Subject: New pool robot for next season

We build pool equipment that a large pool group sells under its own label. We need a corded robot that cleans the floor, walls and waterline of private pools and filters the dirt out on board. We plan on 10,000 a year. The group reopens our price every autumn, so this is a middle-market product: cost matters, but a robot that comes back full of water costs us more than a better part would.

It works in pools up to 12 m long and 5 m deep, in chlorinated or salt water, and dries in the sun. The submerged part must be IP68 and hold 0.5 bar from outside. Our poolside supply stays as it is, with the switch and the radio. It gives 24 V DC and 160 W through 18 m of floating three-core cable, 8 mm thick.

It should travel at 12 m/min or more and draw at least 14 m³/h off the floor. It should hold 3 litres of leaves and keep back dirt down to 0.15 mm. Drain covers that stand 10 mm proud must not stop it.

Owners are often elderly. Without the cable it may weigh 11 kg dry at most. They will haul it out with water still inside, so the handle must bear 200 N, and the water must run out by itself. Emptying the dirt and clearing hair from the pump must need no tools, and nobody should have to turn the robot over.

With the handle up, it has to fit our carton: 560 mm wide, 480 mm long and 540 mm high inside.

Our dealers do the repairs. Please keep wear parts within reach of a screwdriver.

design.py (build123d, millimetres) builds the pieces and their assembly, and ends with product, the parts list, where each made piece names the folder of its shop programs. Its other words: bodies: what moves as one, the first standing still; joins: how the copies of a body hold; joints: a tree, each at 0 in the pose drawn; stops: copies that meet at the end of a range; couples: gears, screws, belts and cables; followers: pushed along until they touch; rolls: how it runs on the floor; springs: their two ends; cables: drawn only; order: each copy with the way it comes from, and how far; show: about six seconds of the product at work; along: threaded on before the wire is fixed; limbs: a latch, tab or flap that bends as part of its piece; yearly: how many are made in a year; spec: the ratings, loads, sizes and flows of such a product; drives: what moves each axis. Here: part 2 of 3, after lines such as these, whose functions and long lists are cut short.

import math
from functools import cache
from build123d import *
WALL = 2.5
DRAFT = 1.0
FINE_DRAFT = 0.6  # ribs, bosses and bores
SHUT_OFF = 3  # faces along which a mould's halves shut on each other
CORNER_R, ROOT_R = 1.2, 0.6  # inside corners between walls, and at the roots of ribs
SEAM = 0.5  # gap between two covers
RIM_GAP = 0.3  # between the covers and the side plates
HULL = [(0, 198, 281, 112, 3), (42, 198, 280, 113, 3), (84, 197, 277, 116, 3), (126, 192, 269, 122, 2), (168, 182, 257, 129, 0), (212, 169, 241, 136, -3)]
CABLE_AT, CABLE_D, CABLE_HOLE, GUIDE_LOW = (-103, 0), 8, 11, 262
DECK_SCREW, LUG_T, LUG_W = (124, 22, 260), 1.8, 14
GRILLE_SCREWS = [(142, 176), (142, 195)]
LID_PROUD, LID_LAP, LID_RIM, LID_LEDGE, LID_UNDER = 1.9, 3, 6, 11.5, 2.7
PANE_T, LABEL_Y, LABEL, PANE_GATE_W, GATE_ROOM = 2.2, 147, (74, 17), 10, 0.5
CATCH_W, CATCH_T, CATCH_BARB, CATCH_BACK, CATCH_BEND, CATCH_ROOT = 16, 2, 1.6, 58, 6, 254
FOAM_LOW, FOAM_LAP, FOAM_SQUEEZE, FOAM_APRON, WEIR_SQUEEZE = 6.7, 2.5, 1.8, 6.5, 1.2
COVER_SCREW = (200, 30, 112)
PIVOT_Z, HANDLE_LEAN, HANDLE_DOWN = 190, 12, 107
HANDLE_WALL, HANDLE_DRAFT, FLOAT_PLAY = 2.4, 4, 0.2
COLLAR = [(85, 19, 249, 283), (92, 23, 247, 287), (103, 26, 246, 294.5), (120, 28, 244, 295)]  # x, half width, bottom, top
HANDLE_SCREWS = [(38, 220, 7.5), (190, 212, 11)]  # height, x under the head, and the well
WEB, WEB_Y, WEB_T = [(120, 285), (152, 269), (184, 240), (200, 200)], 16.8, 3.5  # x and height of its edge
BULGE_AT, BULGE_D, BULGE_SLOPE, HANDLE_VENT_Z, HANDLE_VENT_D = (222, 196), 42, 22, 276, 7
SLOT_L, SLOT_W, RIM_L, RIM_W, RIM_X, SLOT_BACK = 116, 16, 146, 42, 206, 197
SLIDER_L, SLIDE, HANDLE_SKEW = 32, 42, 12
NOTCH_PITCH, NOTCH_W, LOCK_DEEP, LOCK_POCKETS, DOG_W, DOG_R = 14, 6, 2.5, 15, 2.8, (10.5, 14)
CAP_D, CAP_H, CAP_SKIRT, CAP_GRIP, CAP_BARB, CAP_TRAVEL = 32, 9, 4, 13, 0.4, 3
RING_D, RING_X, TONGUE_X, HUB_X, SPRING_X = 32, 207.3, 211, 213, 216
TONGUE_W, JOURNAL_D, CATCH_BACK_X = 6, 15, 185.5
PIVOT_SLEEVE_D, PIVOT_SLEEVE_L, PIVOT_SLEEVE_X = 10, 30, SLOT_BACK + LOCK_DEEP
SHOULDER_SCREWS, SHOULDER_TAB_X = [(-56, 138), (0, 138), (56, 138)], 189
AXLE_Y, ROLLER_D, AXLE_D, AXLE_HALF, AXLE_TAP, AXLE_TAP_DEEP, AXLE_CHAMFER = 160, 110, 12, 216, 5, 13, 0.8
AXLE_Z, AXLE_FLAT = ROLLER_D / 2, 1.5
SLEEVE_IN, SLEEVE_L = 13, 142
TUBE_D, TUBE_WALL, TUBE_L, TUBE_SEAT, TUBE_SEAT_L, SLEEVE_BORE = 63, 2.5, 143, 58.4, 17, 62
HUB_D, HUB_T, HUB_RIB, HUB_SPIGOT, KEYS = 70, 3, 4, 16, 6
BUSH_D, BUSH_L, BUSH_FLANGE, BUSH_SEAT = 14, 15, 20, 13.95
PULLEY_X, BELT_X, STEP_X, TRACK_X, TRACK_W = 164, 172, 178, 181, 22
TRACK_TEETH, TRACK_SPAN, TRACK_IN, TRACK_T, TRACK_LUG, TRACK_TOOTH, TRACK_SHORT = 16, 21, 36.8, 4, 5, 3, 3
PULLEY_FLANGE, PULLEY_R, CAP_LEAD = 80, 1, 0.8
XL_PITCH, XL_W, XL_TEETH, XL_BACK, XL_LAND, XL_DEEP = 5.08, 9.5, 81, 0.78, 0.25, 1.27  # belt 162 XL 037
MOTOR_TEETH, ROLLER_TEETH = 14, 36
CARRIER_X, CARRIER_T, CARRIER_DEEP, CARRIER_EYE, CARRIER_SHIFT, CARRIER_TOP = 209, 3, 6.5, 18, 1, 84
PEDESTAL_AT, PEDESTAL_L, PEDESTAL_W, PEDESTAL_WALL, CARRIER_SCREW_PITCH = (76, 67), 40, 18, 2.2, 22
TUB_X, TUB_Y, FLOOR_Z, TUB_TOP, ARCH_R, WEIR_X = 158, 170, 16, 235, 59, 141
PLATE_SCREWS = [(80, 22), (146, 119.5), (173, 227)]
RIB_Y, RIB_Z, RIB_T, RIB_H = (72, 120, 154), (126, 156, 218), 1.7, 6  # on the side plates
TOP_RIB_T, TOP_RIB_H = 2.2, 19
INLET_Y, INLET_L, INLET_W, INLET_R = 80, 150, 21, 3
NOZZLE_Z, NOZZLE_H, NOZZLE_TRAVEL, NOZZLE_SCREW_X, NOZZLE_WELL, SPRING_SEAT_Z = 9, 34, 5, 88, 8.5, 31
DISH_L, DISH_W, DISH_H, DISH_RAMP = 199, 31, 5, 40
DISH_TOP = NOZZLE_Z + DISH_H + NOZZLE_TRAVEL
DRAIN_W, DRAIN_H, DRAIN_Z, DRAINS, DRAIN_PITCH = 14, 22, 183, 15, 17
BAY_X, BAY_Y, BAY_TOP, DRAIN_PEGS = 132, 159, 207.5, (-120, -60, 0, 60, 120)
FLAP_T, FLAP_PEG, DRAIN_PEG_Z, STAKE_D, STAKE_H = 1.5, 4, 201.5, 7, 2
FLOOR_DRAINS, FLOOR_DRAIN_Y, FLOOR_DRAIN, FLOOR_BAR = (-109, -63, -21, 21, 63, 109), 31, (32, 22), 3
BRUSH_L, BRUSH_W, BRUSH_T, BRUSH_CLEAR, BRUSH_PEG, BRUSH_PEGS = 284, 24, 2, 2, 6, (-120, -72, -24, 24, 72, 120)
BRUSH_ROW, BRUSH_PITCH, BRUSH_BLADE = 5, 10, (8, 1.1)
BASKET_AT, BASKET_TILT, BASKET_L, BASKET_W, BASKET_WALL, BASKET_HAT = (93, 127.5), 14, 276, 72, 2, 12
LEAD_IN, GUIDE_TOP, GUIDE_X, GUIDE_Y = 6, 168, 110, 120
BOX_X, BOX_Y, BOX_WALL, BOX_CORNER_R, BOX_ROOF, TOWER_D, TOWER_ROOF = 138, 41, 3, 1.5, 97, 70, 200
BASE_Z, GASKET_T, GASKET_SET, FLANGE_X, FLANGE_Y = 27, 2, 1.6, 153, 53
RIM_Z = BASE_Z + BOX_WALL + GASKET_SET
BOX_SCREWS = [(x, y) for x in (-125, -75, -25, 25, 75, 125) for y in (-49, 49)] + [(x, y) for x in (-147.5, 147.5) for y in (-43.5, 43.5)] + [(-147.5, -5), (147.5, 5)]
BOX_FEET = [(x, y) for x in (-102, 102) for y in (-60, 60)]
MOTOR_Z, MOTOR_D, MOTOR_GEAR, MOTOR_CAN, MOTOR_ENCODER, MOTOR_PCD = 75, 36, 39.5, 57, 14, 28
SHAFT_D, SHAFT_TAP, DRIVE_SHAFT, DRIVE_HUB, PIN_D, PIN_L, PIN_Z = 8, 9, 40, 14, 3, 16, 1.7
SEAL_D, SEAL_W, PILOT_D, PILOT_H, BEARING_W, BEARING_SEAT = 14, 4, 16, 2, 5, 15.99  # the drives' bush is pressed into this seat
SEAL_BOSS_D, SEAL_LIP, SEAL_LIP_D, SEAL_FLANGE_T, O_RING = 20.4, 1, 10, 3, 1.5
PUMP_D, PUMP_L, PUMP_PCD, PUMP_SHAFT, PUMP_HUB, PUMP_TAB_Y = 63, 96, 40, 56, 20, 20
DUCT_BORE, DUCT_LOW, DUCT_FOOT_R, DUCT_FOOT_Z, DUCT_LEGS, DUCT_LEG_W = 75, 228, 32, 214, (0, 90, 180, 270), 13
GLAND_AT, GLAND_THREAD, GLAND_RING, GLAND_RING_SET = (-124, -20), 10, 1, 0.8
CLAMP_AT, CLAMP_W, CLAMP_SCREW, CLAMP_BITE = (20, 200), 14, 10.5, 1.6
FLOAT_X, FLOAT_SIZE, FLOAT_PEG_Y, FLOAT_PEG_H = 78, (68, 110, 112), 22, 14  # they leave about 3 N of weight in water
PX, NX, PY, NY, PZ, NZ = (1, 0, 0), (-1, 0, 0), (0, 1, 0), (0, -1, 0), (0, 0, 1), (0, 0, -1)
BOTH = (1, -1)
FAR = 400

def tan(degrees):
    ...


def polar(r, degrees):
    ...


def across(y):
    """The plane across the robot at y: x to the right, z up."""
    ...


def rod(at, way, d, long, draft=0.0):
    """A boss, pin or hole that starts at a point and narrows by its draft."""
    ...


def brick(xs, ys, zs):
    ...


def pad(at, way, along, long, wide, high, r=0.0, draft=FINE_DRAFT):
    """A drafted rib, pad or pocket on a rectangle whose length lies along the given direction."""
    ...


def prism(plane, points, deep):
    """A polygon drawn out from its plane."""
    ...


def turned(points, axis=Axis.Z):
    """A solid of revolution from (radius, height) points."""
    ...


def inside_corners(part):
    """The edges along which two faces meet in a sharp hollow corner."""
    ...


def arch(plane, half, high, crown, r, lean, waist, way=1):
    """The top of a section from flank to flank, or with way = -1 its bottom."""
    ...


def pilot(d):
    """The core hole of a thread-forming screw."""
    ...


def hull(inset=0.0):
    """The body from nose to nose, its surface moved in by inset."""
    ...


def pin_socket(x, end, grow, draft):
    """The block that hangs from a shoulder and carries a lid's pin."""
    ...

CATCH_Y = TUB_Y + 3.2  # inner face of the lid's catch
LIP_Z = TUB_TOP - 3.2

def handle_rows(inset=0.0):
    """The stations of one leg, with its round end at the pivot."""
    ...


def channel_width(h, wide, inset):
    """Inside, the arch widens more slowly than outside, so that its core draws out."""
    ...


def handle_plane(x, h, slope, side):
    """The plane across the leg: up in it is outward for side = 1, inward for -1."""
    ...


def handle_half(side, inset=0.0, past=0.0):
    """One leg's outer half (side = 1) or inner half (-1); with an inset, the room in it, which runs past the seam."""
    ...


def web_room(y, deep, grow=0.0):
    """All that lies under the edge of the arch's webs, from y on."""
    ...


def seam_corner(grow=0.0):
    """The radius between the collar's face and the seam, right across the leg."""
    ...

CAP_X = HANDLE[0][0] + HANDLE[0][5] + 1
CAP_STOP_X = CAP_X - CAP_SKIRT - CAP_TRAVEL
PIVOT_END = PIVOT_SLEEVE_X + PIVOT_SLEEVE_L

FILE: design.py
def make_handle_shell():
    end, bore = COLLAR[-1][0] + SEAM, CAP_D + 0.5
    with BuildPart() as bosses:
        add([rod((x + WALL, 0, h), PX, 6.8, 50, -FINE_DRAFT) for h, x, _ in HANDLE_SCREWS])
        add(rod((CAP_X - CAP_GRIP, 0, 0), PX, bore + 4.5, CAP_GRIP, -FINE_DRAFT))
        add(handle_half(1, HANDLE_WALL / 2, 24), mode=Mode.INTERSECT)
    with BuildPart() as seat:  # the button slides in it, down to two ledges
        add([rod((CAP_STOP_X - 1, 0, 0), way, bore, 12, -FINE_DRAFT) for way in (PX, NX)])
        add([brick((CAP_STOP_X - 2, CAP_STOP_X), (s * (CAP_D / 2 - 1.8), s * CAP_D), (-4, 4)) for s in BOTH], mode=Mode.SUBTRACT)
    with BuildPart() as shell:
        add(handle_half(1) & brick((end, FAR), (-FAR, FAR), (-FAR, FAR)))
        add(handle_half(1, HANDLE_WALL, 2), mode=Mode.SUBTRACT)
        add(bosses.part)
        add([seat.part, seam_corner(SEAM), rod((WEB[1][0] + 15, 0, HANDLE_VENT_Z), PX, HANDLE_VENT_D, 50, FINE_DRAFT)], mode=Mode.SUBTRACT)  # air leaves by the hole in the crown
        for (h, x, _), deep in zip(HANDLE_SCREWS, (18, 26)):
            add(rod((x + WALL, 0, h), PX, pilot(3.5) + 0.1, deep, FINE_DRAFT), mode=Mode.SUBTRACT)
    return shell.part


@cache
def float_body():
    sections = []
    for x, h, slope, wide, deep_in, deep_out in handle_rows(HANDLE_WALL + FLOAT_PLAY):
        if h > 204 and x > COLLAR[-1][0] + 4:
            plane, wide = handle_plane(x, h, slope, 1), channel_width(h, wide, HANDLE_WALL + FLOAT_PLAY)
            top = arch(plane, wide / 2, deep_out, 3 * wide, 0.36 * wide, HANDLE_DRAFT, 0)
            bottom = arch(plane, wide / 2, -deep_in, 3 * wide, 0.32 * deep_in, -HANDLE_DRAFT, 0, -1)
            sections.append(Wire([*top, Edge.make_line(top[-1] @ 1, bottom[0] @ 0), *bottom, Edge.make_line(bottom[-1] @ 1, top[0] @ 0)]))
    return Solid.make_loft(sections)


def make_handle_float():
    with BuildPart() as foam:
        add(float_body())
        for s in BOTH:  # room for the webs
            y = s * (WEB_Y - WEB_T / 2 - FLOAT_PLAY)
            add(web_room(min(y, s * 40), 40 - abs(y), 0.5).rotate(Axis((0, y, WEB[0][1]), PX), s * DRAFT), mode=Mode.SUBTRACT)
    return foam.part


def make_pivot_cap():
    """The handle's release button. Its barbs have a ramp at the back, so that it can be prised out by the skirt's open edge."""
    r, wall, tip = CAP_D / 2, 1.4, -CAP_GRIP - 2.5
    with BuildPart() as cap:
        with BuildSketch(Plane.XZ):
            with BuildLine():
                ThreePointArc((r - 0.15, 2), (0.6 * r, 0.77 * CAP_H), (1, CAP_H))
                Polyline((1, CAP_H), (0, CAP_H), (0, CAP_H - 2.2), (1, CAP_H - 2.2))
                ThreePointArc((1, CAP_H - 2.2), (8.4, CAP_H - 3.9), (r - wall - 0.4, 0.8))
                Polyline((r - wall - 0.4, 0.8), (r - wall + 0.1, tip), (r - 0.1, tip), (r + 0.3 + CAP_BARB, -CAP_GRIP - 0.6), (r + 0.3 + CAP_BARB, -CAP_GRIP - 0.3), (r + 0.05, -CAP_GRIP + 0.2), (r - 0.15, 2))
            make_face()
        revolve(axis=Axis.Z)
        add([pad((0, 0, -CAP_SKIRT), NZ, way, 2 * CAP_D, r + 1, CAP_GRIP, draft=-SHUT_OFF) for way in (PX, PY)], mode=Mode.SUBTRACT)  # four snap fingers
        reach = CAP_X - PIVOT_END - 1.6 - 3.3
        add([pad((0, 0, -reach), PZ, way, 14, 1.4, reach + CAP_H - 2, draft=-FINE_DRAFT) for way in (PX, PY)])  # pushes the bolt's head
        fillet(inside_corners(cap.part).filter_by_position(Axis.Z, -CAP_SKIRT + 1, CAP_H), ROOT_R)
    return cap.part


def make_slider():
    """Runs in the slot with its lips on the rim, and carries the pivot's sleeve and the lock ring."""
    wide = SLOT_W - 0.4
    with BuildPart() as slider:
        add(pad((0, 0, 0), PZ, PY, SLOT_W + 9, wide, RING_X - RIM_X, 4))
        add(pad((0, 0, 0), NZ, PX, wide, wide, RIM_X - PIVOT_SLEEVE_X - 0.3, 4))
        add(rod((0, 0, 0), PZ, JOURNAL_D, TONGUE_X - RIM_X - 0.2, FINE_DRAFT))
        add([rod((0, 0, 0.6), way, PIVOT_SLEEVE_D + 0.25, 8, -FINE_DRAFT) for way in (PZ, NZ)], mode=Mode.SUBTRACT)
    return slider.part


def lock_angle(k):
    """Where a pocket of the lock ring lies, from the handle's own y."""
    return 90 + k * 360 / LOCK_POCKETS


def make_handle_catch():
    """The spring draws it against the back of the slot: two teeth stand in the notches, and four dogs in the lock ring. The button pushes all of them clear."""
    horn, back = RING_X - SLOT_BACK - 0.3, SLOT_BACK - CATCH_BACK_X
    with BuildPart() as catch:
        add(pad((0, 0, 0), PZ, PX, SLIDER_L, SLOT_W - 0.4, horn, SLOT_W))
        add(pad((0, 0, 0), PZ, PX, SLOT_W + 0.1, 2 * SLOT_W, horn, draft=-FINE_DRAFT), mode=Mode.SUBTRACT)
        add(pad((0, 0, 0), NZ, PX, SLIDER_L + 6, SLOT_W + 10, 3, 6))
        add([pad((0, 0, 0), PZ, PY, SLOT_W + 2 * WALL + 3, NOTCH_W - 0.3, LOCK_DEEP), rod((0, 0, 0), PZ, 14, LOCK_DEEP)])
        for a in (lock_angle(k) - HANDLE_LEAN for k in (-4, -3, 4, 5)):
            add(pad((*polar(sum(DOG_R) / 2, a), horn), PZ, (*polar(1, a), 0), DOG_R[1] - DOG_R[0], DOG_W, RING_X + LOCK_DEEP - SLOT_BACK - horn))
        add([pad((s * sum(DOG_R) / 2, 0, -3), PZ, PY, 7.5, 3.6, horn + 0.8, 3.6) for s in BOTH], mode=Mode.SUBTRACT)
        add(rod((0, 0, 0), NZ, 15.6, back, FINE_DRAFT))
        with BuildSketch(Plane.XY.offset(-0.5)):  # for a nut ISO 7040 M6; with the bolt out, the side plate's rail keeps nut and catch in place
            RegularPolygon(5.1, 6, major_radius=False, rotation=30)
        extrude(amount=-back, taper=-FINE_DRAFT, mode=Mode.SUBTRACT)
        Hole(3.2)
    return catch.part


def make_lock_ring():
    """Turns with the handle, whose tongue lies between its two ribs."""
    thick = TONGUE_X - RING_X
    with BuildPart() as lock:
        add([brick((s * (TONGUE_W / 2 + 0.1), s * (TONGUE_W / 2 + 2.5)), (-RING_D, RING_D), (thick, HUB_X - RING_X - 0.3)) for s in BOTH])
        add(rod((0, 0, 0), PZ, RING_D - 1, HUB_X - RING_X), mode=Mode.INTERSECT)
        add(rod((0, 0, 0), PZ, RING_D, thick, DRAFT))
        add([pad((*polar(sum(DOG_R) / 2, a), 0), PZ, (*polar(1, a), 0), DOG_R[1] - DOG_R[0] + 0.6, DOG_W + 0.2, LOCK_DEEP + 0.2) for a in map(lock_angle, range(LOCK_POCKETS))], mode=Mode.SUBTRACT)
        add(rod((0, 0, 0), PZ, JOURNAL_D + 0.25, HUB_X - RING_X, -FINE_DRAFT), mode=Mode.SUBTRACT)
    return lock.part


# ---------------------------------------------------------------- rollers, pulleys, belts and tracks; each turns about its z

TUBE_END = SLEEVE_IN + TUBE_L
HUB_FACES = (SLEEVE_IN - HUB_RIB - HUB_T, TUBE_END + HUB_RIB + HUB_T)
KEY_R = (13, 24)
SPOKE_T = 2.2


def make_foam_sleeve():  # stretched over its tube, and bonded
    with BuildPart() as sleeve:
        with BuildSketch():
            Circle(ROLLER_D / 2)
            Circle(SLEEVE_BORE / 2, mode=Mode.SUBTRACT)
        extrude(amount=SLEEVE_L)
    return sleeve.part


def make_roller_tube():
    with BuildPart() as tube:
        with BuildSketch():
            Circle(TUBE_D / 2)
            Circle(TUBE_D / 2 - TUBE_WALL, mode=Mode.SUBTRACT)
        extrude(amount=TUBE_L)
        add([rod((0, 0, z), way, TUBE_SEAT, TUBE_SEAT_L) for z, way in ((0, PZ), (TUBE_L, NZ))], mode=Mode.SUBTRACT)  # bored past the widest bore that pipe to EN ISO 1452 has
    return tube.part


def make_roller_hub():
    """Plugs either end of a roller tube; its outer face is z = 0."""
    r, top = TUBE_SEAT / 2 - 0.05, HUB_T + HUB_RIB + HUB_SPIGOT
    with BuildPart() as hub:
        with BuildSketch(Plane.XZ):
            Polygon((BUSH_D / 2 + 0.5, 0), (HUB_D / 2, 0), (HUB_D / 2, HUB_T), (r, HUB_T), (r - 0.2, top - 1), (r - 0.8, top), (r - 2.1, top), (r - 2.4, HUB_T),
                    (BUSH_D / 2 + 2.6, HUB_T), (BUSH_D / 2 + 2.4, BUSH_L), (BUSH_SEAT / 2, BUSH_L), (BUSH_SEAT / 2, 0.5), align=None)
        revolve(axis=Axis.Z)
        fillet(inside_corners(hub.part).filter_by(lambda edge: edge.radius < r - 1), CORNER_R)
        add([pad((*polar(HUB_D / 2 - 4.2, a), HUB_T), PZ, (*polar(1, a), 0), 6.6, 1.8, HUB_RIB, draft=DRAFT) for a in ((k + 0.5) * 180 / KEYS for k in range(2 * KEYS))])
        fillet(inside_corners(hub.part), ROOT_R)
        for a in (k * 360 / KEYS for k in range(KEYS)):
            add(pad((*polar(sum(KEY_R) / 2, a), 0), PZ, (*polar(1, a), 0), KEY_R[1] - KEY_R[0] + 1, SPOKE_T + 0.5, HUB_T, 0.4, 0), mode=Mode.SUBTRACT)  # keyways
    return hub.part


def xl_radius(teeth):
    return teeth * XL_PITCH / (2 * math.pi)


def toothed(long, r, teeth, mouth_w, floor_w, deep):
    """A toothed wheel with a groove on +x, drafted toward +z."""
    spread = (mouth_w - floor_w) / 2 / deep
    with BuildPart() as wheel:
        add(rod((0, 0, 0), PZ, 2 * r, long, FINE_DRAFT))
        with BuildSketch():
            with PolarLocations(r, teeth):
                Polygon((0.3, -mouth_w / 2 - 0.3 * spread), (0.3, mouth_w / 2 + 0.3 * spread), (-deep, floor_w / 2), (-deep, -floor_w / 2), align=None)
        extrude(amount=long, dir=PZ, taper=-FINE_DRAFT, mode=Mode.SUBTRACT)
    return wheel.part


def xl_wheel(long, teeth):
    return toothed(long, xl_radius(teeth) - XL_LAND - 0.03, teeth, 2.8, 1.45, XL_DEEP + 0.15)  # grooves for an XL belt


TRACK_PITCH = 2 * AXLE_Y / TRACK_SPAN
CAP_SEAT_X = TRACK_X + TRACK_W + 0.5


def make_roller_pulley():
    """Belt teeth, flange and track teeth in one; z = 0 is its inner face."""
    step, web, top = STEP_X - PULLEY_X, STEP_X - PULLEY_X + WALL, CAP_SEAT_X - PULLEY_X
    small, large = xl_radius(ROLLER_TEETH) - 4, TRACK_IN - TRACK_TOOTH - 2
    spokes, keys = [], []
    for a in (k * 360 / KEYS for k in range(KEYS)):  # they run on as keys
        way = (*polar(1, a), 0)
        spokes += [pad((*polar((small + 8) / 2, a), step), NZ, way, small - 6, SPOKE_T + 0.3, step, draft=0.5), pad((*polar((large + 8) / 2, a), web), PZ, way, large - 6, 1.9, top - web - 9, draft=0.5)]
        keys.append(pad((*polar(sum(KEY_R) / 2, a), 0), NZ, way, KEY_R[1] - KEY_R[0], SPOKE_T, HUB_T + 2, draft=0.5))
    with BuildPart() as pockets:
        add([turned([(AXLE_D / 2 + 2.6, 0), (small + 0.2, 0), (small, step), (AXLE_D / 2 + 2.8, step)]), turned([(AXLE_D / 2 + 2.9, web), (large - 0.3, web), (large, top - CAP_LEAD), (large + CAP_LEAD, top), (AXLE_D / 2 + 2.6, top)])])
        add(spokes, mode=Mode.SUBTRACT)
    with BuildPart() as pulley:
        add([Pos(0, 0, step) * Rot(180, 0, 0) * xl_wheel(step, ROLLER_TEETH), rod((0, 0, step), PZ, PULLEY_FLANGE - 2, WALL), Pos(0, 0, web) * toothed(top - web, TRACK_IN - 0.03, TRACK_TEETH, 7.5, 4.9, TRACK_TOOTH)])
        add([pockets.part, *[rod((0, 0, step + WALL / 2), way, AXLE_D + 0.2, top, -FINE_DRAFT) for way in (PZ, NZ)]], mode=Mode.SUBTRACT)
        fillet(inside_corners(pulley.part).filter_by(lambda edge: (p := edge @ 0.5).Z < top - 10 and math.hypot(p.X, p.Y) < (small if p.Z < web - 1 else large) + 0.3), PULLEY_R)
        add(keys)
    return pulley.part


def make_pulley_cap():
    """The track's outer flange: it slips into the pulley, and the thrust washer keeps it there."""
    r = TRACK_IN - TRACK_TOOTH - 2
    with BuildPart() as cap:
        with BuildSketch(Plane.XZ):
            Polygon((AXLE_D / 2 + 0.3, 0), (r - 2.3, 0), (r - 2.2, -7), (r - 0.9, -7), (r - 0.33, -6), (r - 0.25, 0), (PULLEY_FLANGE / 2, 0), (PULLEY_FLANGE / 2, WALL - 0.8), (PULLEY_FLANGE / 2 - 0.8, WALL), (AXLE_D / 2 + 0.3, WALL), align=None)
        revolve(axis=Axis.Z)
        fillet(inside_corners(cap.part), PULLEY_R)
    return cap.part


def make_motor_pulley():
    with BuildPart() as pulley:
        add(rod((0, 0, 0), PZ, 28, 2.4, DRAFT))
        add(xl_wheel(DRIVE_HUB + 0.2, MOTOR_TEETH))
        add(turned([(5.9, DRIVE_HUB + 1), (6.1, 5), (7.5, 5), (7.7, DRIVE_HUB + 1)]), mode=Mode.SUBTRACT)
        add(shaft_bore(DRIVE_HUB), mode=Mode.SUBTRACT)
    return pulley.part


def shaft_bore(long):
    """The bore of a hub, which fits in the middle and is drafted to both ends, and the slot for the shaft's cross pin."""
    with BuildPart() as bore:
        add([rod((0, 0, long / 2), way, SHAFT_D + 0.06, long / 2 + 1, -FINE_DRAFT) for way in (PZ, NZ)])
        add(pad((0, 0, PIN_Z + PIN_D / 2), NZ, PX, PIN_L + 0.6, PIN_D + 0.05, PIN_D + 1, draft=-FINE_DRAFT))
    return bore.part


def round_loop(s, h, r1, r2, span):
    """The point s along a loop round two wheels, from the top of the first, and h outside its pitch line."""
    a = math.asin((r1 - r2) / span)
    run = span * math.cos(a)
    s %= 2 * run + r1 * (math.pi + 2 * a) + r2 * (math.pi - 2 * a)
    if s < run:
        return (r1 + h) * math.sin(a) + s * math.cos(a), (r1 + h) * math.cos(a) - s * math.sin(a)
    s -= run
    if s < r2 * (math.pi - 2 * a):
        t = math.pi / 2 - a - s / r2
        return span + (r2 + h) * math.cos(t), (r2 + h) * math.sin(t)
    s -= r2 * (math.pi - 2 * a)
    if s < run:
        return span + (r2 + h) * math.sin(a) - s * math.cos(a), -(r2 + h) * math.cos(a) - s * math.sin(a)
    t = a - math.pi / 2 - (s - run) / r1
    return (r1 + h) * math.cos(t), (r1 + h) * math.sin(t)


def make_track():
    """Moulded short and stretched on, which gives it about 25 N of tension; its pitch holds in the middle of the band."""
    r, span = TRACK_TEETH * TRACK_PITCH / (2 * math.pi), 2 * AXLE_Y - TRACK_SHORT
    steps = [span / TRACK_SPAN] * TRACK_SPAN + [TRACK_PITCH] * (TRACK_TEETH // 2)

    def blocks(shift, outline):
        starts = [sum((2 * steps)[:k]) + shift * step for k, step in enumerate(2 * steps)]
        return [Face(Wire.make_polygon([round_loop(s + u, h - r, r, r, span) for u, h in outline])) for s in starts]
    back = TRACK_IN + TRACK_T
    with BuildPart() as track:
        with BuildSketch():
            with Locations((span / 2, 0)):
                SlotCenterToCenter(span, 2 * back)
                SlotCenterToCenter(span, 2 * TRACK_IN, mode=Mode.SUBTRACT)
            add(blocks(0, [(-3.9, TRACK_IN + 1), (-2.4, TRACK_IN - TRACK_TOOTH + 0.1), (2.4, TRACK_IN - TRACK_TOOTH + 0.1), (3.9, TRACK_IN + 1)]))  # teeth
            add(blocks(0.5, [(-2.9, back - 1), (2.9, back - 1), (1.4, back + TRACK_LUG), (-1.4, back + TRACK_LUG)]))
        extrude(amount=TRACK_W, dir=PZ)
    return track.part


def belt_span():
    r1, r2, span = xl_radius(MOTOR_TEETH), xl_radius(ROLLER_TEETH), AXLE_Y
    for _ in range(12):
        a = math.asin((r1 - r2) / span)
        span = (XL_TEETH * XL_PITCH - r1 * (math.pi + 2 * a) - r2 * (math.pi - 2 * a)) / (2 * math.cos(a))
    return span


BELT_SPAN = belt_span()
BELT_SLOPE = math.degrees(math.asin((MOTOR_Z - AXLE_Z) / BELT_SPAN))
MOTOR_Y = AXLE_Y - polar(BELT_SPAN, BELT_SLOPE)[0]
BELT_OPEN = math.asin((xl_radius(MOTOR_TEETH) - xl_radius(ROLLER_TEETH)) / BELT_SPAN)
BELT_PHASE = BELT_SPAN * math.cos(BELT_OPEN) + xl_radius(ROLLER_TEETH) * (math.pi / 2 - BELT_OPEN + math.radians(BELT_SLOPE))  # a tooth lies in the roller pulley's first groove
MOTOR_PHASE = math.degrees(math.pi / 2 - BELT_OPEN + (XL_PITCH - BELT_PHASE % XL_PITCH) / xl_radius(MOTOR_TEETH))


def make_belt():
    r1, r2 = xl_radius(MOTOR_TEETH), xl_radius(ROLLER_TEETH)
    tooth = [(-1.28, -XL_LAND), (-0.69, -XL_LAND - XL_DEEP), (0.69, -XL_LAND - XL_DEEP), (1.28, -XL_LAND)]
    with BuildPart() as belt:
        with BuildSketch():
            with BuildLine():
                a, b = [(x + (r + XL_BACK) * math.sin(BELT_OPEN), (r + XL_BACK) * math.cos(BELT_OPEN)) for x, r in ((0, r1), (BELT_SPAN, r2))]
                Line(a, b)
                ThreePointArc(b, (BELT_SPAN + r2 + XL_BACK, 0), (b[0], -b[1]))
                Line((b[0], -b[1]), (a[0], -a[1]))
                ThreePointArc((a[0], -a[1]), (-r1 - XL_BACK, 0), a)
            make_face()
            Polygon(*[round_loop(BELT_PHASE + k * XL_PITCH + u, h, r1, r2, BELT_SPAN) for k in range(XL_TEETH) for u, h in tooth][::-1], align=None, mode=Mode.SUBTRACT)
        extrude(amount=XL_W / 2, both=True)
    return belt.part


AXLE_SHOULDER = CARRIER_X - 0.2


def make_axle():
    with BuildPart() as axle:
        Cylinder(AXLE_D / 2, 2 * AXLE_HALF)
        chamfer(axle.edges().filter_by(GeomType.CIRCLE), AXLE_CHAMFER)
        add([rod((0, 0, s * AXLE_HALF), (0, 0, -s), AXLE_TAP, AXLE_TAP_DEEP) for s in BOTH], mode=Mode.SUBTRACT)
        add([rod((0, 0, s * AXLE_HALF), (0, 0, -s), AXLE_TAP - 0.8, AXLE_TAP_DEEP + 3) for s in BOTH], mode=Mode.SUBTRACT)
        add([brick((-AXLE_D, AXLE_D), (AXLE_D / 2 - AXLE_FLAT, AXLE_D), (s * AXLE_SHOULDER, s * AXLE_HALF)) for s in BOTH], mode=Mode.SUBTRACT)  # flats key it in the carriers
    return axle.part


def carrier_screws():
    return [(s * PEDESTAL_AT[0] + t * CARRIER_SCREW_PITCH / 2, PEDESTAL_AT[1]) for s in BOTH for t in BOTH]


def make_axle_carrier():
    """Holds both axles of a side at their distance, outside the track. Sliding it on its screws tightens that side's belt."""
    half = [(AXLE_Y - 35, AXLE_Z + 1), (AXLE_Y, AXLE_Z - 3), (AXLE_Y, AXLE_Z + CARRIER_EYE / 2 - 0.5), (AXLE_Y - 60, CARRIER_TOP)]
    with BuildSketch(Plane.YZ.offset(CARRIER_X)) as outline:
        Polygon(*half, *[(-y, z) for y, z in half[::-1]], align=None)
    with BuildPart() as carrier:
        extrude(outline.sketch, amount=CARRIER_DEEP, dir=PX, taper=DRAFT)
        extrude(offset(outline.sketch.face(), -WALL, kind=Kind.INTERSECTION, mode=Mode.PRIVATE).moved(Pos(CARRIER_DEEP, 0, 0)), amount=CARRIER_DEEP - CARRIER_T, dir=NX, taper=DRAFT, mode=Mode.SUBTRACT)
        for s in BOTH:
            at, flat = (CARRIER_X, s * AXLE_Y, AXLE_Z), AXLE_Z + AXLE_D / 2 - AXLE_FLAT + 0.1
            add(rod(at, PX, CARRIER_EYE, CARRIER_DEEP, DRAFT))
            bore = rod(at, PX, AXLE_D + 0.3, CARRIER_DEEP, FINE_DRAFT) + rod(at, PX, AXLE_D + 1.3, 0.5, 45)
            add(bore & prism(across(FAR), [(CARRIER_X, 0), (CARRIER_X + CARRIER_DEEP, 0), (CARRIER_X + CARRIER_DEEP, flat), (CARRIER_X, flat + 0.07)], 2 * FAR), mode=Mode.SUBTRACT)
        add([pad((CARRIER_X, y, z), PX, PY, 4.5 + 2 * CARRIER_SHIFT, 4.5, CARRIER_T, FAR, 0) for y, z in carrier_screws()], mode=Mode.SUBTRACT)
    return carrier.part


# ---------------------------------------------------------------- chassis and filters


def basket_place(end):
    """The basket at the +y end (1) or the -y end (-1) leans toward its lid."""
    return Rot(0, 0, 90 - 90 * end) * Pos(0, *BASKET_AT) * Rot(-BASKET_TILT, 0, 0)


def tub_section(inset=0.0, top=TUB_TOP):
    """The floor, the arches over the rollers and the end walls, seen along the axles."""
    r, side = ARCH_R + inset, AXLE_Y - ARCH_R - inset
    low, knee = (side - 0.8, FLOOR_Z + inset), (TUB_Y - 1.25 * inset, AXLE_Z + r + 0.3)
    high = (TUB_Y - 0.8 * inset, top)
    with BuildSketch(Plane.YZ) as tub:
        with BuildLine():
            Polyline((0, low[1]), low, (side, AXLE_Z))
            RadiusArc((side, AXLE_Z), (AXLE_Y, AXLE_Z + r), r)
            Polyline((AXLE_Y, AXLE_Z + r), knee, high, (0, top), (0, low[1]))
        make_face()
        fillet(tub.vertices().group_by(Axis.Y)[0].sort_by(Axis.X)[-1], 6 - inset)
        mirror(about=Plane.YZ)
    return tub.sketch


def end_wall(z):
    """The thickness of the end walls, which are drafted inside."""
    return WALL * (0.8 + 0.45 * (TUB_TOP + 1 - z) / (TUB_TOP + 1 - AXLE_Z - ARCH_R - WALL))


def inlet(end, grow=0.0):
    """The duct from the floor up to a basket: it narrows upward."""
    return pad((0, end * INLET_Y, FLOOR_Z), PZ, PX, INLET_L + 2 * grow, INLET_W + 2 * grow, 135, INLET_R + grow / 5, 0.5)


def drains():
    return [(k - (DRAINS - 1) / 2) * DRAIN_PITCH for k in range(DRAINS)]


def drain_bay(end, wall=0.0):
    """The recess in an end wall in which a drain flap swings; with a wall, the block round it, whose sloping top leads a basket in."""
    low, step = AXLE_Z + ARCH_R + WALL + 0.4, TUB_Y - BAY_Y
    if wall:
        top = BAY_TOP + step + wall
        side = [(BAY_Y - wall - 1, low - 3), (BAY_Y - wall, BAY_TOP + 1), (TUB_Y - 1, top), (TUB_Y + 9, top), (TUB_Y + 9, low - 3)]
        slab = pad((0, 0, low - 4), PZ, PX, 2 * (BAY_X + wall + 1), FAR, top - low + 5)
    else:
        side = [(BAY_Y, low), (BAY_Y, BAY_TOP), (TUB_Y + 1, BAY_TOP + step + 1), (TUB_Y + 1, low - 0.2)]
        slab = pad((0, end * (BAY_Y - 1), low), (0, end, 0), PX, 2 * BAY_X, FAR, step + 3, draft=-DRAFT)
    return prism(Plane.YZ.offset(-FAR), [(end * y, z) for y, z in side], 2 * FAR) & slab


def dish_pocket(end, grow=0.0):
    """The recess in the floor that a nozzle's dish rises into."""
    return pad((0, end * INLET_Y, FLOOR_Z), PZ, PX, DISH_L + 1.4 + 2 * grow, DISH_W + 1.4 + 2 * grow, DISH_TOP - FLOOR_Z + grow, FAR, DRAFT)


def inlet_stack(end):
    """The duct on the dome over a nozzle's dish, each with a round foot."""
    with BuildPart() as stack:
        add([inlet(end, WALL) - basket_place(end) * brick((-FAR, FAR), (-FAR, FAR), (BASKET_HAT - BASKET_WALL, FAR)), dish_pocket(end, WALL)])
        add(pad((0, end * INLET_Y, FLOOR_Z), PZ, PX, DISH_L + 12, DISH_W + 12, WALL, draft=0))
        fillet(inside_corners(stack.part), CORNER_R)
        extrude(tub_section(WALL / 2), amount=TUB_X, both=True, mode=Mode.INTERSECT)
    return stack.part


def basket_way(end):
    """The funnel that the guide ribs leave for a basket."""
    return basket_place(end) * Solid.make_loft([Wire.make_rect(BASKET_L + 2 * play, BASKET_W + 2 * play + 0.6, Plane.XY.offset(z)) for z, play in ((0, 0.8), (12, 1.1), (72, 25))], ruled=True)


def make_chassis():
    ears, guides, lugs, bosses, holes = [], [], [], [], []
    for end in BOTH:
        y = end * INLET_Y
        holes += [inlet(end), dish_pocket(end)]
        for x in (s * NOZZLE_SCREW_X for s in BOTH):  # a nozzle's springs and screws
            bosses += [rod((x, y, FLOOR_Z), PZ, 17.4, SPRING_SEAT_Z - FLOOR_Z + WALL, DRAFT), rod((x, y, SPRING_SEAT_Z), PZ, 7.4, 14.5, FINE_DRAFT)]
            holes += [rod((x, y, FLOOR_Z), PZ, 13, SPRING_SEAT_Z - FLOOR_Z, DRAFT), rod((x, y, SPRING_SEAT_Z), PZ, pilot(3.5), 13)]
        ear = prism(Plane.YZ.offset(-3), [(0, AXLE_Z - 10), (end * (TUB_Y - 0.4), AXLE_Z - 10), (end * TUB_Y, AXLE_Z + ARCH_R + 1), (0, AXLE_Z + ARCH_R + 1)], 6)  # carries the axle between the rollers
        ears.append(ear & rod((-3, end * AXLE_Y, AXLE_Z), PX, 2 * ARCH_R + 2.4, 6) & pad((0, end * AXLE_Y, AXLE_Z - 10), PZ, PY, FAR, 2.2, 74, draft=-0.55))
        holes.append(pad((-3, end * AXLE_Y, AXLE_Z), PX, PY, AXLE_D + 0.3 + CARRIER_SHIFT, AXLE_D + 0.3, 6, FAR, 0))
        bosses.append(brick((-CATCH_W, CATCH_W), (end * (TUB_Y - 1), end * (CATCH_Y - 0.2)), (LIP_Z, TUB_TOP)))  # lip for the lid's catch
        weir = prism(Plane.YZ.offset(-TUB_X), [(end * (TUB_Y - 1 + s * half), z) for s, half, z in ((-1, 0.9, TUB_TOP), (1, 0.9, TUB_TOP), (1, 0.6, 262), (-1, 0.6, 262))], 2 * TUB_X)
        bosses.append((weir & hull(LID_UNDER + 2 * RIM_GAP)) - (brick((-WEIR_X, WEIR_X), (-FAR, FAR), (PIVOT_Z, FAR)) - hull(FOAM_LOW - WEIR_SQUEEZE)))  # closes the suction chamber against the lid's foam
        long, wide = (FLOOR_DRAIN[0] - FLOOR_BAR) / 2, FLOOR_DRAIN[1]
        holes += [pad((x + s * (long + FLOOR_BAR) / 2, end * FLOOR_DRAIN_Y, FLOOR_Z), PZ, PX, long, wide, WALL, 3, 0) for x in FLOOR_DRAINS for s in BOTH]
        bosses += [rod((x, end * BAY_Y, DRAIN_PEG_Z), (0, end, 0), FLAP_PEG, 4.5) for x in DRAIN_PEGS]
        holes += [pad((x, end * (BAY_Y - 4), DRAIN_Z), (0, end, 0), PX, DRAIN_W, DRAIN_H, 5, 2, -DRAFT) for x in drains()]
        holes += [rod((s * x, end * TUB_Y, z), (0, -end, 0), 3.8, 4) for x, z in GRILLE_SCREWS for s in BOTH]
        for s in BOTH:
            blades = [pad((s * GUIDE_X, end * (BAY_Y - 23), GUIDE_TOP), NZ, PY, 43, 1.4, 78, draft=-0.55), pad((s * (TUB_X - 14), end * GUIDE_Y, GUIDE_TOP), NZ, PX, 24, 1.4, 78, draft=-0.55)]
            guides += [rib - rod((-FAR, end * AXLE_Y, AXLE_Z), PX, 2 * ARCH_R + 2, 2 * FAR) - basket_way(end) for rib in blades]  # a basket slides down these, and stands on them
            for (y, z), way, high in zip(PLATE_SCREWS, (NZ, NZ, (0, -end, 0)), (4.4, 6, 4.4)):  # for the side plates
                lugs += [rod((s * TUB_X, end * y, z), (-s, 0, 0), 8, 18), pad((s * (TUB_X - 9), end * y, z), way, PX, 18, 8, high, draft=-DRAFT)]
                holes.append(rod((s * TUB_X, end * y, z), (-s, 0, 0), pilot(4.2), 15.5))
    bosses += [rod((x, y, BASE_Z), NZ, 8.4, BASE_Z - FLOOR_Z - 1, -FINE_DRAFT) for x, y in BOX_FEET]
    holes += [rod((x, y, FLOOR_Z), PZ, pilot(4.2), 12) for x, y in BOX_FEET] + [rod((x, 0, FLOOR_Z), PZ, BRUSH_PEG + 0.2, WALL) for x in BRUSH_PEGS]
    ribs = [pad((x, 0, FLOOR_Z + WALL - 0.5), PZ, PY, 2 * half, 1.6, 4) for s in BOTH for x, half in ((s * 130, AXLE_Y - ARCH_R - 8), (s * NOZZLE_SCREW_X, INLET_Y - 7.5))]
    with BuildPart() as room:
        extrude(tub_section(WALL, TUB_TOP + 1), amount=TUB_X, both=True)
        add([drain_bay(end, WALL) for end in BOTH], mode=Mode.SUBTRACT)
    with BuildPart() as tub:
        extrude(tub_section(), amount=TUB_X, both=True)
        add([room.part, *[drain_bay(end) for end in BOTH]], mode=Mode.SUBTRACT)
        fillet(inside_corners(tub.part), CORNER_R)
        add(ribs + guides)
        fillet(inside_corners(tub.part).filter_by_position(Axis.Z, FLOOR_Z, GUIDE_TOP), ROOT_R)
        add(ears)
        fillet(inside_corners(tub.part).filter_by_position(Axis.X, -3, 3).filter_by_position(Axis.Z, FLOOR_Z, GUIDE_TOP).filter_by(lambda edge: edge.length > 5), ROOT_R)
        add([inlet_stack(end) for end in BOTH])
        add(lugs)
        add(brick((-TUB_X, TUB_X), (-FAR, FAR), (0, FAR)), mode=Mode.INTERSECT)
        add(bosses)
        add(holes, mode=Mode.SUBTRACT)
        fillet(inside_corners(tub.part).filter_by_position(Axis.Z, DISH_TOP - 0.1, DISH_TOP + 0.1).filter_by(lambda edge: edge.length > DISH_W), ROOT_R)
    return tub.part


def plate_posts():
    """Tip and screw size of the posts that carry a side cover and a shoulder."""
    return [(COVER_SCREW[0], s * COVER_SCREW[1], COVER_SCREW[2], 3.5) for s in BOTH] + [(SHOULDER_TAB_X, y, z, 4.2) for y, z in SHOULDER_SCREWS]


def pedestal(end, inset=0.0):
    """A hollow post that reaches through the track to the axle carrier; one on each side passes through the belt too."""
    return pad((CARRIER_X - inset, end * PEDESTAL_AT[0], PEDESTAL_AT[1]), NX, PY, PEDESTAL_L - 2 * inset, PEDESTAL_W - 2 * inset, CARRIER_X - TUB_X, 4 - inset, -DRAFT)

def make_side_plate():
    face = TUB_X + WALL
    r, side = ARCH_R - 0.5, AXLE_Y - ARCH_R + 0.5
    roof = hull(LID_UNDER + RIM_GAP) & brick((face, FAR), (-FAR, FAR), (0, FAR))
    with BuildPart() as plate:
        with BuildSketch(Plane.YZ.offset(TUB_X)):
            with BuildLine():
                Polyline((0, FLOOR_Z), (side - 1, FLOOR_Z), (side, AXLE_Z))
                RadiusArc((side, AXLE_Z), (AXLE_Y, AXLE_Z + r), r)
                Polyline((AXLE_Y, AXLE_Z + r), (TUB_Y + 1, AXLE_Z + r), (TUB_Y + 1, 218), (TUB_Y + 8, 222), (TUB_Y + 8, HULL[0][2]), (0, HULL[0][2]), (0, FLOOR_Z))
            make_face()
            mirror(about=Plane.YZ)
        extrude(amount=WALL, dir=PX)
        add([pedestal(s) for s in BOTH])
        fillet(inside_corners(plate.part).filter_by_position(Axis.X, face, face), 2 * CORNER_R)
        add(pad((CATCH_BACK_X - CAP_TRAVEL, 0, PIVOT_Z), NX, PY, 2 * SLIDE + 18, 1.8, CATCH_BACK_X - CAP_TRAVEL - face, draft=-FINE_DRAFT))  # the rail behind the handle's catch
        add([pad((face, 0, z), PX, PY, 2 * RIB_Y[-1] + 6, RIB_T, RIB_H) for z in RIB_Z[:-1]])
        add(pad((face, 0, RIB_Z[-1]), PX, PY, 2 * RIB_Y[-1] + 6, TOP_RIB_T, TOP_RIB_H))  # holds the free upper edge against the pump's suction
        add([pad((face, s * y, (RIB_Z[0] + RIB_Z[-1]) / 2), PX, PZ, RIB_Z[-1] - RIB_Z[0], RIB_T, RIB_H - 1) for y in RIB_Y for s in BOTH])
        add(pad((face, 0, FLOOR_Z + 13), PX, PY, 2 * side - 6, RIB_T, 3))
        add([rod((x, y, z), NX, 2 * d + 0.6, x - TUB_X - 1, -1.5) for x, y, z, d in plate_posts()])
        add(pad((face + 30, 0, COVER_SCREW[2]), NX, PY, 2 * COVER_SCREW[1] - 6, 1.4, 30.5, draft=-FINE_DRAFT))  # braces the cover's posts
        add([pad((TUB_X, s * (PEDESTAL_AT[0] + t * PEDESTAL_L / 2), PEDESTAL_AT[1] + 4), NX, PZ, 86, 2, 12) for s in BOTH for t in BOTH])
        fillet(inside_corners(plate.part).filter_by(lambda edge: edge.length > 2.5 or (edge @ 0.5).X < face + 0.1), ROOT_R)
        add(brick((0, FAR), (-FAR, FAR), (PIVOT_Z, FAR)) - Solid.extrude(roof.faces().sort_by(Axis.X)[0], (-WALL - 1, 0, 0)) - brick((face, FAR), (-FAR, FAR), (0, FAR)), mode=Mode.SUBTRACT)  # closes the suction chamber up to the covers
        for s in BOTH:
            add([pin_socket(TUB_X, s, RIM_GAP, 0), pad((TUB_X, s * DECK_SCREW[1], DECK_SCREW[2] - LUG_T - 1.1 + 10), PX, PY, LUG_W + 2, 20, WALL, draft=0)], mode=Mode.SUBTRACT)
        for x, y, z, d in plate_posts():
            add([rod((x, y, z), NX, pilot(d), 14), rod((x - 14, y, z), NX, d + 0.8, x - 13 - TUB_X, -DRAFT)], mode=Mode.SUBTRACT)
        bosses = [rod((CARRIER_X - 15.5, y, z), PX, 8.4, 15, -FINE_DRAFT) for y, z in carrier_screws()]
        add([pedestal(s, PEDESTAL_WALL) - bosses for s in BOTH], mode=Mode.SUBTRACT)
        fillet(inside_corners(plate.part).filter_by_position(Axis.X, CARRIER_X - WALL, CARRIER_X), ROOT_R)
        add([rod((CARRIER_X, y, z), NX, pilot(4.2), 13.5) for y, z in carrier_screws()], mode=Mode.SUBTRACT)
        add([rod((TUB_X, CLAMP_AT[0] + s * CLAMP_SCREW, CLAMP_AT[1]), PX, 4.5, WALL) for s in BOTH], mode=Mode.SUBTRACT)
        add([rod((TUB_X, s * y, z), PX, 4.5, WALL) for y, z in PLATE_SCREWS for s in BOTH] + [rod((TUB_X, -MOTOR_Y, MOTOR_Z), PX, SEAL_BOSS_D + 0.5, WALL)], mode=Mode.SUBTRACT)  # the seal housing bears in it against the belt's pull
    return plate.part


def make_cable_clamp():
    """Squeezes the cable against a side plate with two ribs, so that a pull on the cable goes into the chassis and not to the gland."""
    wide, deep = CABLE_D + 0.2, CABLE_D + 0.1
    with BuildPart() as clamp:
        add(pad((0, 0, 0), PZ, PX, wide + 6, CLAMP_W, deep + 3))
        add([rod((s * CLAMP_SCREW, 0, 0), PZ, 8.8, 12, FINE_DRAFT) for s in BOTH])
        add(pad((0, 0, 0), PZ, PX, wide, 2 * CLAMP_W, deep), mode=Mode.SUBTRACT)
        add([pad((0, s * CLAMP_W / 4, deep), NZ, PX, wide + 2, 3, CLAMP_BITE, draft=30) for s in BOTH])
        add([rod((s * CLAMP_SCREW, 0, 0), PZ, pilot(4.2) + 0.1, 12, FINE_DRAFT) for s in BOTH], mode=Mode.SUBTRACT)
    return clamp.part


def make_nozzle():
    """Hangs on two sunken screws, which set its height. Its ramped dish rides over a rise against two light springs, and it has end play to rock on them."""
    run = DISH_H / tan(DISH_RAMP)
    with BuildPart() as nozzle:
        add(pad((0, 0, 0), PZ, PX, DISH_L + 1 - 2 * run, DISH_W + 1 - 2 * run, DISH_H, FAR, DISH_RAMP - 90))
        add(pad((0, 0, 0), PZ, PX, DISH_L, DISH_W, DISH_H, FAR, 0), mode=Mode.INTERSECT)
        add(pad((0, 0, 2), PZ, PX, DISH_L + 0.6 - 2 * run, DISH_W + 0.6 - 2 * run, DISH_H, FAR, DISH_RAMP - 90), mode=Mode.SUBTRACT)
        add(pad((0, 0, 1), PZ, PX, INLET_L - 2, INLET_W - 0.4, NOZZLE_H - 1, INLET_R, 0.5))
        add([rod((s * NOZZLE_SCREW_X, 0, 1), PZ, 11.2, NOZZLE_WELL + 1, FINE_DRAFT) for s in BOTH])
        add([hole for s in BOTH for hole in (rod((s * NOZZLE_SCREW_X, 0, 0), PZ, 7.8, NOZZLE_WELL, FINE_DRAFT), rod((s * NOZZLE_SCREW_X, 0, 0), PZ, 4.2, NOZZLE_H))], mode=Mode.SUBTRACT)
        add(pad((0, 0, 0), PZ, PX, INLET_L - 5.6, INLET_W - 4, NOZZLE_H, INLET_R - 1.5, 0.5), mode=Mode.SUBTRACT)
    return nozzle.part


def make_brush():
    """Two rows of thin rubber blades that stir the dirt. They end above the rollers' line and fold over on a rise, so that the weight stays on the rollers."""
    reach, r, through = FLOOR_Z - FLAP_T - BRUSH_T - BRUSH_CLEAR, BRUSH_PEG / 2, FLAP_T + WALL
    count = BRUSH_L // BRUSH_PITCH
    with BuildPart() as brush:
        add(pad((0, 0, 0), NZ, PX, BRUSH_L, BRUSH_W, BRUSH_T, 4, DRAFT))
        add([pad(((k - (count - 1) / 2) * BRUSH_PITCH, s * BRUSH_ROW, -BRUSH_T), NZ, PX, *BRUSH_BLADE, reach) for k in range(count) for s in BOTH])
        add([Pos(x, 0) * turned([(0, 0), (r, 0), (r, through), (r + 0.8, through), (r + 0.8, through + 0.5), (r - 1, through + 3.5), (0, through + 3.5)]) for x in BRUSH_PEGS])  # barbed pegs, pulled through the floor
    return brush.part


def make_floor_flap():
    """Lies between floor and brush. Suction holds its wings shut; they drop and empty the robot when it is lifted."""
    with BuildPart() as flap:
        with BuildSketch():
            RectangleRounded(2 * FLOOR_DRAINS[-1] + FLOOR_DRAIN[0] + 10, 2 * FLOOR_DRAIN_Y + FLOOR_DRAIN[1] + 10, 6)
            with Locations(*[(x, 0) for x in BRUSH_PEGS]):
                Circle(BRUSH_PEG / 2 + 0.1, mode=Mode.SUBTRACT)
        extrude(amount=FLAP_T)
    return flap.part


def make_drain_flap():
    """Hangs on its pegs behind the grille; the pump's suction holds it shut."""
    low = DRAIN_Z - DRAIN_H / 2 - 5 - DRAIN_PEG_Z
    with BuildPart() as flap:
        with BuildSketch():
            with Locations((0, (low + 5) / 2)):
                RectangleRounded(2 * BAY_X - 2, 5 - low, 6)
            with Locations(*[(x, 0) for x in DRAIN_PEGS]):
                Circle(FLAP_PEG / 2 - 0.2, mode=Mode.SUBTRACT)
        extrude(amount=FLAP_T)
    return flap.part


PORT_Y = (INLET_Y - BASKET_AT[0]) / math.cos(math.radians(BASKET_TILT)) - (BASKET_HAT - BASKET_WALL) * tan(BASKET_TILT)
PORT_PEGS = [(x, PORT_Y - 13.4) for x in (-60, -20, 20, 60)]
MESH_LOW, MESH_HIGH, MESH_T, MESH_BAYS = 14, 106, 0.5, 4
BAIL_Y, BAIL_T, BAIL_H, BAIL_TIP, BAIL_BAR = (11, 28), 7, 126, -29, 9
FLAP_ROOT, FLAP_OPEN = PORT_Y - 9, 70


def stake_heads():
    """The pegs' ends, staked hot over the inlet flap."""
    return [rod((x, y, BASKET_HAT + FLAP_T), PZ, STAKE_D, STAKE_H) for x, y in PORT_PEGS]


def basket_body(inset=0.0):
    return pad((0, 0, inset), PZ, PX, BASKET_L - 2 * inset, BASKET_W - 2 * inset, 160, 6 - inset, -DRAFT)


def over_basket(inset=FOAM_LOW - FOAM_SQUEEZE):
    """What lies over a basket's rim, which follows the lid and presses into its foam seal."""
    return basket_place(-1).inverse() * (brick((-FAR, FAR), (1 - HULL[-1][0], 0), (PIVOT_Z, FAR)) - hull(inset))


def hat(grow=0.0):
    """The recess in a basket's floor that sits over the inlet duct."""
    front, back = PORT_Y + INLET_W / 2 + WALL + LEAD_IN, BASKET_WALL - BASKET_W / 2
    return pad((0, (front + back) / 2, 0), PZ, PX, INLET_L + 3 + 2 * (LEAD_IN + grow), front - back + 2 * grow, BASKET_HAT - BASKET_WALL + grow, 3 + grow, DRAFT)


def make_basket():
    pitch, deep = (BASKET_L - 14) / MESH_BAYS, BASKET_HAT - BASKET_WALL
    with BuildPart() as ribs:  # they taper from the hat's mouth to the duct's rim, and centre the basket as it drops
        add([pad((x, PORT_Y, deep), NZ, PY, BASKET_W, 1.6, deep) for x, _ in PORT_PEGS] + [pad((0, PORT_Y + s * 3, deep), NZ, PX, BASKET_L, 1.6, deep) for s in BOTH])
        add(pad((0, PORT_Y, deep), NZ, PX, INLET_L + 4, INLET_W + 4.8, deep, draft=-math.degrees(math.atan(LEAD_IN / deep))), mode=Mode.SUBTRACT)
    with BuildPart() as basket:
        add(basket_body())
        add(over_basket(), mode=Mode.SUBTRACT)
        add(basket_body(BASKET_WALL) - hat(BASKET_WALL), mode=Mode.SUBTRACT)
        add(hat() - ribs.part, mode=Mode.SUBTRACT)
        add(pad((0, PORT_Y, 0), PZ, PX, INLET_L - 4, INLET_W - 3, BASKET_HAT + 1, 4, 0), mode=Mode.SUBTRACT)
        add([rod((x, y, BASKET_HAT), PZ, FLAP_PEG, FLAP_T) for x, y in PORT_PEGS] + stake_heads())
        for s in BOTH:
            add([pad(((k - (MESH_BAYS - 1) / 2) * pitch, s * (BASKET_W / 2 - 3), (MESH_LOW + MESH_HIGH) / 2), (0, s, 0), PX, pitch - 7, MESH_HIGH - MESH_LOW - 8, 8, 3, -DRAFT) for k in range(MESH_BAYS)], mode=Mode.SUBTRACT)
        foot = (0, sum(BAIL_Y) / 2, BASKET_WALL)  # the bail stands in a socket
        add(pad(foot, PZ, PY, BAIL_Y[1] - BAIL_Y[0] + 3.6, BAIL_T + 3.6, 8) - pad(foot, PZ, PY, BAIL_Y[1] - BAIL_Y[0] + 0.2, BAIL_T + 0.2, 8, draft=-FINE_DRAFT))
    return basket.part


def make_basket_seal():
    """A frame of fine open-cell foam under the lid, drawn as the basket stands. Squeezed by about 30% with 8 N, it closes on the basket's rim and on the chassis' end wall."""
    with BuildPart() as seal:
        add(pad((0, FOAM_APRON / 2, -FOAM_LAP), PZ, PX, BASKET_L + 2 * FOAM_LAP, BASKET_W + 2 * FOAM_LAP + FOAM_APRON, 160, 6 + FOAM_LAP, -DRAFT))
        add(over_basket(FOAM_LOW), mode=Mode.INTERSECT)
        add([basket_body(BASKET_WALL + FOAM_LAP), over_basket(PANE_T - LID_PROUD)], mode=Mode.SUBTRACT)
        add(over_basket(LID_UNDER) - brick((-FAR, FAR), (4.5 - BASKET_W / 2, BASKET_W / 2 + 7.5), (0, FAR)), mode=Mode.SUBTRACT)  # for the lid's frame
    return seal.part


def make_filter_mesh():  # woven, with pores of 0.1 mm
    with BuildPart() as mesh:
        with BuildSketch():
            RectangleRounded(BASKET_L - 13, MESH_HIGH - MESH_LOW + 2, 3)
        extrude(amount=MESH_T)
    return mesh.part


def make_inlet_flap():
    """Hinged at the wall, it lifts with the flow toward the basket's open room, and falls shut when the pump stops."""
    with BuildPart() as flap:
        with BuildSketch():
            with Locations((0, PORT_Y - 2.25)):
                RectangleRounded(INLET_L + 6, INLET_W + 10.5, 4)
            with Locations(*PORT_PEGS):
                Circle(FLAP_PEG / 2 + 0.1, mode=Mode.SUBTRACT)
        extrude(amount=FLAP_T)
    return flap.part


def bail_outline(x, inset):
    high, socket, neck, tip, bar = BAIL_H, 10, -12, BAIL_TIP, BAIL_BAR
    front, back, top, under = BAIL_Y[0] + inset, BAIL_Y[1] - inset, high - inset, high - bar + inset
    with BuildSketch(Plane.YZ.offset(x)) as outline:
        Polygon((front, inset), (back, inset), (back, socket), (neck - 0.7 * inset, top), (tip + inset, top), (tip + inset, under), (neck - 7 + 0.7 * inset, under), (front, socket), align=None)
        fillet([v for v in outline.vertices() if abs(v.Y - top) < 0.1 and v.X > tip + 3], 13 - inset)
        fillet([v for v in outline.vertices() if abs(v.Y - under) < 0.1 and tip + 3 < v.X < neck - 3], 4 + inset)
    return outline.sketch


def make_basket_bail():
    """The hook that a basket is lifted by: a channel, open on one side."""
    with BuildPart() as bail:
        loft([bail_outline(BAIL_T / 2, 0), bail_outline(-BAIL_T / 2, 0.12)], ruled=True)
        loft([bail_outline(BAIL_T / 2, 1.9), bail_outline(2 - BAIL_T / 2, 2)], ruled=True, mode=Mode.SUBTRACT)
    return bail.part


def make_body_float():
    with BuildPart() as foam:
        add(pad((0, 0, 0), PZ, PX, *FLOAT_SIZE, 6, DRAFT))
        fillet(foam.faces().sort_by(Axis.Z)[-1].edges(), 3)
        for s in BOTH:  # a peg, and a well for its screw and washer
            add([rod((0, s * FLOAT_PEG_Y, 0), PZ, 9, FLOAT_PEG_H, FINE_DRAFT), rod((0, s * FLOAT_PEG_Y, FLOAT_PEG_H), PZ, 14, FLOAT_SIZE[2], -FINE_DRAFT)], mode=Mode.SUBTRACT)
    return foam.part


# ---------------------------------------------------------------- motor box and pump

BOX_FACE = BOX_X + BOX_WALL + 1
GASKET_X, GASKET_Y = BOX_X + 0.7, BOX_Y + 0.7
TOWER_TOP = TOWER_ROOF + BOX_WALL + 0.5
# Seal housings: the wall that the spigot spans, spigot, flange, height, bolt circle, bolt hole, and the bore of the O-ring
DRIVE_HOUSING = dict(wall=BOX_FACE - BOX_X, spigot=22, flange=42, high=25, pcd=MOTOR_PCD, hole=3.2, ring=34)
PUMP_HOUSING = dict(wall=TOWER_TOP - TOWER_ROOF, spigot=32, flange=54, high=12, pcd=PUMP_PCD, hole=4.2, ring=46)
GROOVE_FILL = (0.75 * O_RING, 1.4 * O_RING)  # depth and width of an O-ring's groove


def bolt_circle(pcd):
    return [polar(pcd / 2, a) for a in (45, 135, 225, 315)]


def seal_step(size):
    """Where the bore narrows from the motor's pilot and the bearing to the two seals."""
    return size["high"] - SEAL_LIP - 2 * SEAL_W - 0.5


def seal_housing(size):
    """Its spigot is screwed hard on the motor's face, so that no plastic lies under the screws and the motor's heat reaches the water.
    Seals and bearing go in from the dry side, each to its own shoulder."""
    wall, high, step, top = size["wall"], size["high"], seal_step(size), size["wall"] + SEAL_FLANGE_T
    spigot, flange, boss, pilot_r, seal_r, lip_r = (d / 2 for d in (size["spigot"], size["flange"], SEAL_BOSS_D, BEARING_SEAT, SEAL_D, SEAL_LIP_D))
    with BuildPart() as housing:
        with BuildSketch(Plane.XZ):
            Polygon((pilot_r + 0.5, 0), (spigot - 0.5, 0), (spigot, 0.5), (spigot, wall), (flange, wall), (flange, top), (boss, top), (boss, high - 0.8), (boss - 0.8, high),
                    (lip_r, high), (lip_r, high - SEAL_LIP), (seal_r, high - SEAL_LIP), (seal_r, step + 0.7), (seal_r + 0.3, step), (pilot_r, step), (pilot_r, 0.9), align=None)
        revolve(axis=Axis.Z)
        with Locations(*[(x, y, top) for x, y in bolt_circle(size["pcd"])]):
            Hole(size["hole"] / 2)
    return housing.part


def make_drive_housing():
    return seal_housing(DRIVE_HOUSING)


def make_pump_housing():
    return seal_housing(PUMP_HOUSING)


def housing_seat(size):
    """What a seal housing needs of the wall, from the motor's face outward: holes for spigot and screws, and round them the O-ring's groove."""
    deep, wide = GROOVE_FILL
    with BuildPart() as seat:
        add(rod((0, 0, -1), PZ, size["spigot"] + 0.3, size["wall"] + 1, -FINE_DRAFT))
        add([rod((x, y, -1), PZ, size["hole"], size["wall"] + 1) for x, y in bolt_circle(size["pcd"])])
        add(Pos(0, 0, size["wall"] - deep) * ring(size["ring"], size["ring"] + 2 * wide, deep + 0.5))
    return seat.part


def box_body(grow=0.0):
    """The room in the box, or with grow its outside: two wings for the drives and a tower for the pump."""
    with BuildPart() as box:
        add(pad((0, 0, BOX_ROOF + grow), NZ, PX, 2 * (BOX_X + grow), 2 * (BOX_Y + grow), BOX_ROOF + grow - RIM_Z, 2 + grow, -FINE_DRAFT))
        add(rod((0, 0, TOWER_ROOF + (TOWER_TOP - TOWER_ROOF) * grow / BOX_WALL), NZ, TOWER_D + 2 * grow, TOWER_ROOF - BOX_ROOF + 2 * grow, -DRAFT))
        fillet(box.edges().filter_by_position(Axis.Z, BOX_ROOF, TOWER_TOP).filter_by(lambda edge: edge.bounding_box().size.Z < 1), BOX_CORNER_R + grow / 6)
    return box.part


def gearbox_seat():
    """Two narrow lands on the drafted end wall, level with the screws, on which a gearbox sits square."""
    upper, lower = (MOTOR_Z + s * polar(MOTOR_PCD / 2, 45)[1] for s in BOTH)
    back, step = BOX_X + 1, (upper - lower - 3) * tan(FINE_DRAFT)
    return [(back, upper + 1.5), (BOX_X, upper + 1.5), (BOX_X, upper - 1.5), (BOX_X + step, lower + 1.5), (BOX_X, lower + 1.5), (BOX_X, lower - 1.5), (back, lower - 1.5)]


def box_room():
    """The room in the box, less the two gearbox seats."""
    return box_body() - [prism(across(MOTOR_D / 2 - s * MOTOR_Y), [(s * x, z) for x, z in gearbox_seat()], MOTOR_D) for s in BOTH]


def duct_feet():
    return [polar(DUCT_FOOT_R, a) for a in DUCT_LEGS]


def make_motor_box():
    with BuildPart() as box:
        add(box_body(BOX_WALL))
        add(pad((0, 0, RIM_Z), PZ, PX, 2 * FLANGE_X, 2 * FLANGE_Y, 3.5, 6))
        add([pad((x, 0, RIM_Z), PZ, PY, 2 * BOX_Y + 14, 2.4, BOX_ROOF - RIM_Z - 4) for x in (-100, -50, 0, 50, 100)])
        fillet(inside_corners(box.part), ROOT_R)
        add([rod((x, y, RIM_Z), PZ, 7, 12, FINE_DRAFT) for x, y in BOX_SCREWS])
        add([pad((x, y * 0.93, RIM_Z), PZ, PY, 6, 4, 10) if abs(y) > BOX_Y + 4 else pad((x * 0.977, y, RIM_Z), PZ, PX, 6, 4, 10) for x, y in BOX_SCREWS if abs(x) < BOX_X or abs(y) < 10])
        add(box_room(), mode=Mode.SUBTRACT)
        for s in BOTH:
            y = -s * MOTOR_Y
            add(rod((s * (BOX_X + 1), y, MOTOR_Z), (s, 0, 0), DRIVE_HOUSING["flange"], BOX_FACE - BOX_X - 1))
            add(place((s * BOX_X, y, MOTOR_Z), (s, 0, 0)) * housing_seat(DRIVE_HOUSING), mode=Mode.SUBTRACT)
            add([rod((s * FLOAT_X, t * FLOAT_PEG_Y, BOX_ROOF + BOX_WALL), PZ, 8.6, FLOAT_PEG_H, FINE_DRAFT) for t in BOTH])
            add([rod((s * FLOAT_X, t * FLOAT_PEG_Y, BOX_ROOF + BOX_WALL), PZ, pilot(4.2), FLOAT_PEG_H) for t in BOTH], mode=Mode.SUBTRACT)
        add([rod((x, y, DUCT_FOOT_Z), NZ, 7.4, DUCT_FOOT_Z - TOWER_TOP + 1, -FINE_DRAFT) for x, y in duct_feet()])
        add(Pos(0, 0, TOWER_ROOF) * housing_seat(PUMP_HOUSING), mode=Mode.SUBTRACT)
        add([rod((x, y, DUCT_FOOT_Z), NZ, pilot(3.5), DUCT_FOOT_Z - TOWER_TOP + 0.5) for x, y in duct_feet()], mode=Mode.SUBTRACT)
        add([rod((x, y, RIM_Z), PZ, pilot(3.5), 13) for x, y in BOX_SCREWS] + [rod((*GLAND_AT, BOX_ROOF), PZ, 16.2, BOX_WALL)], mode=Mode.SUBTRACT)
    return box.part
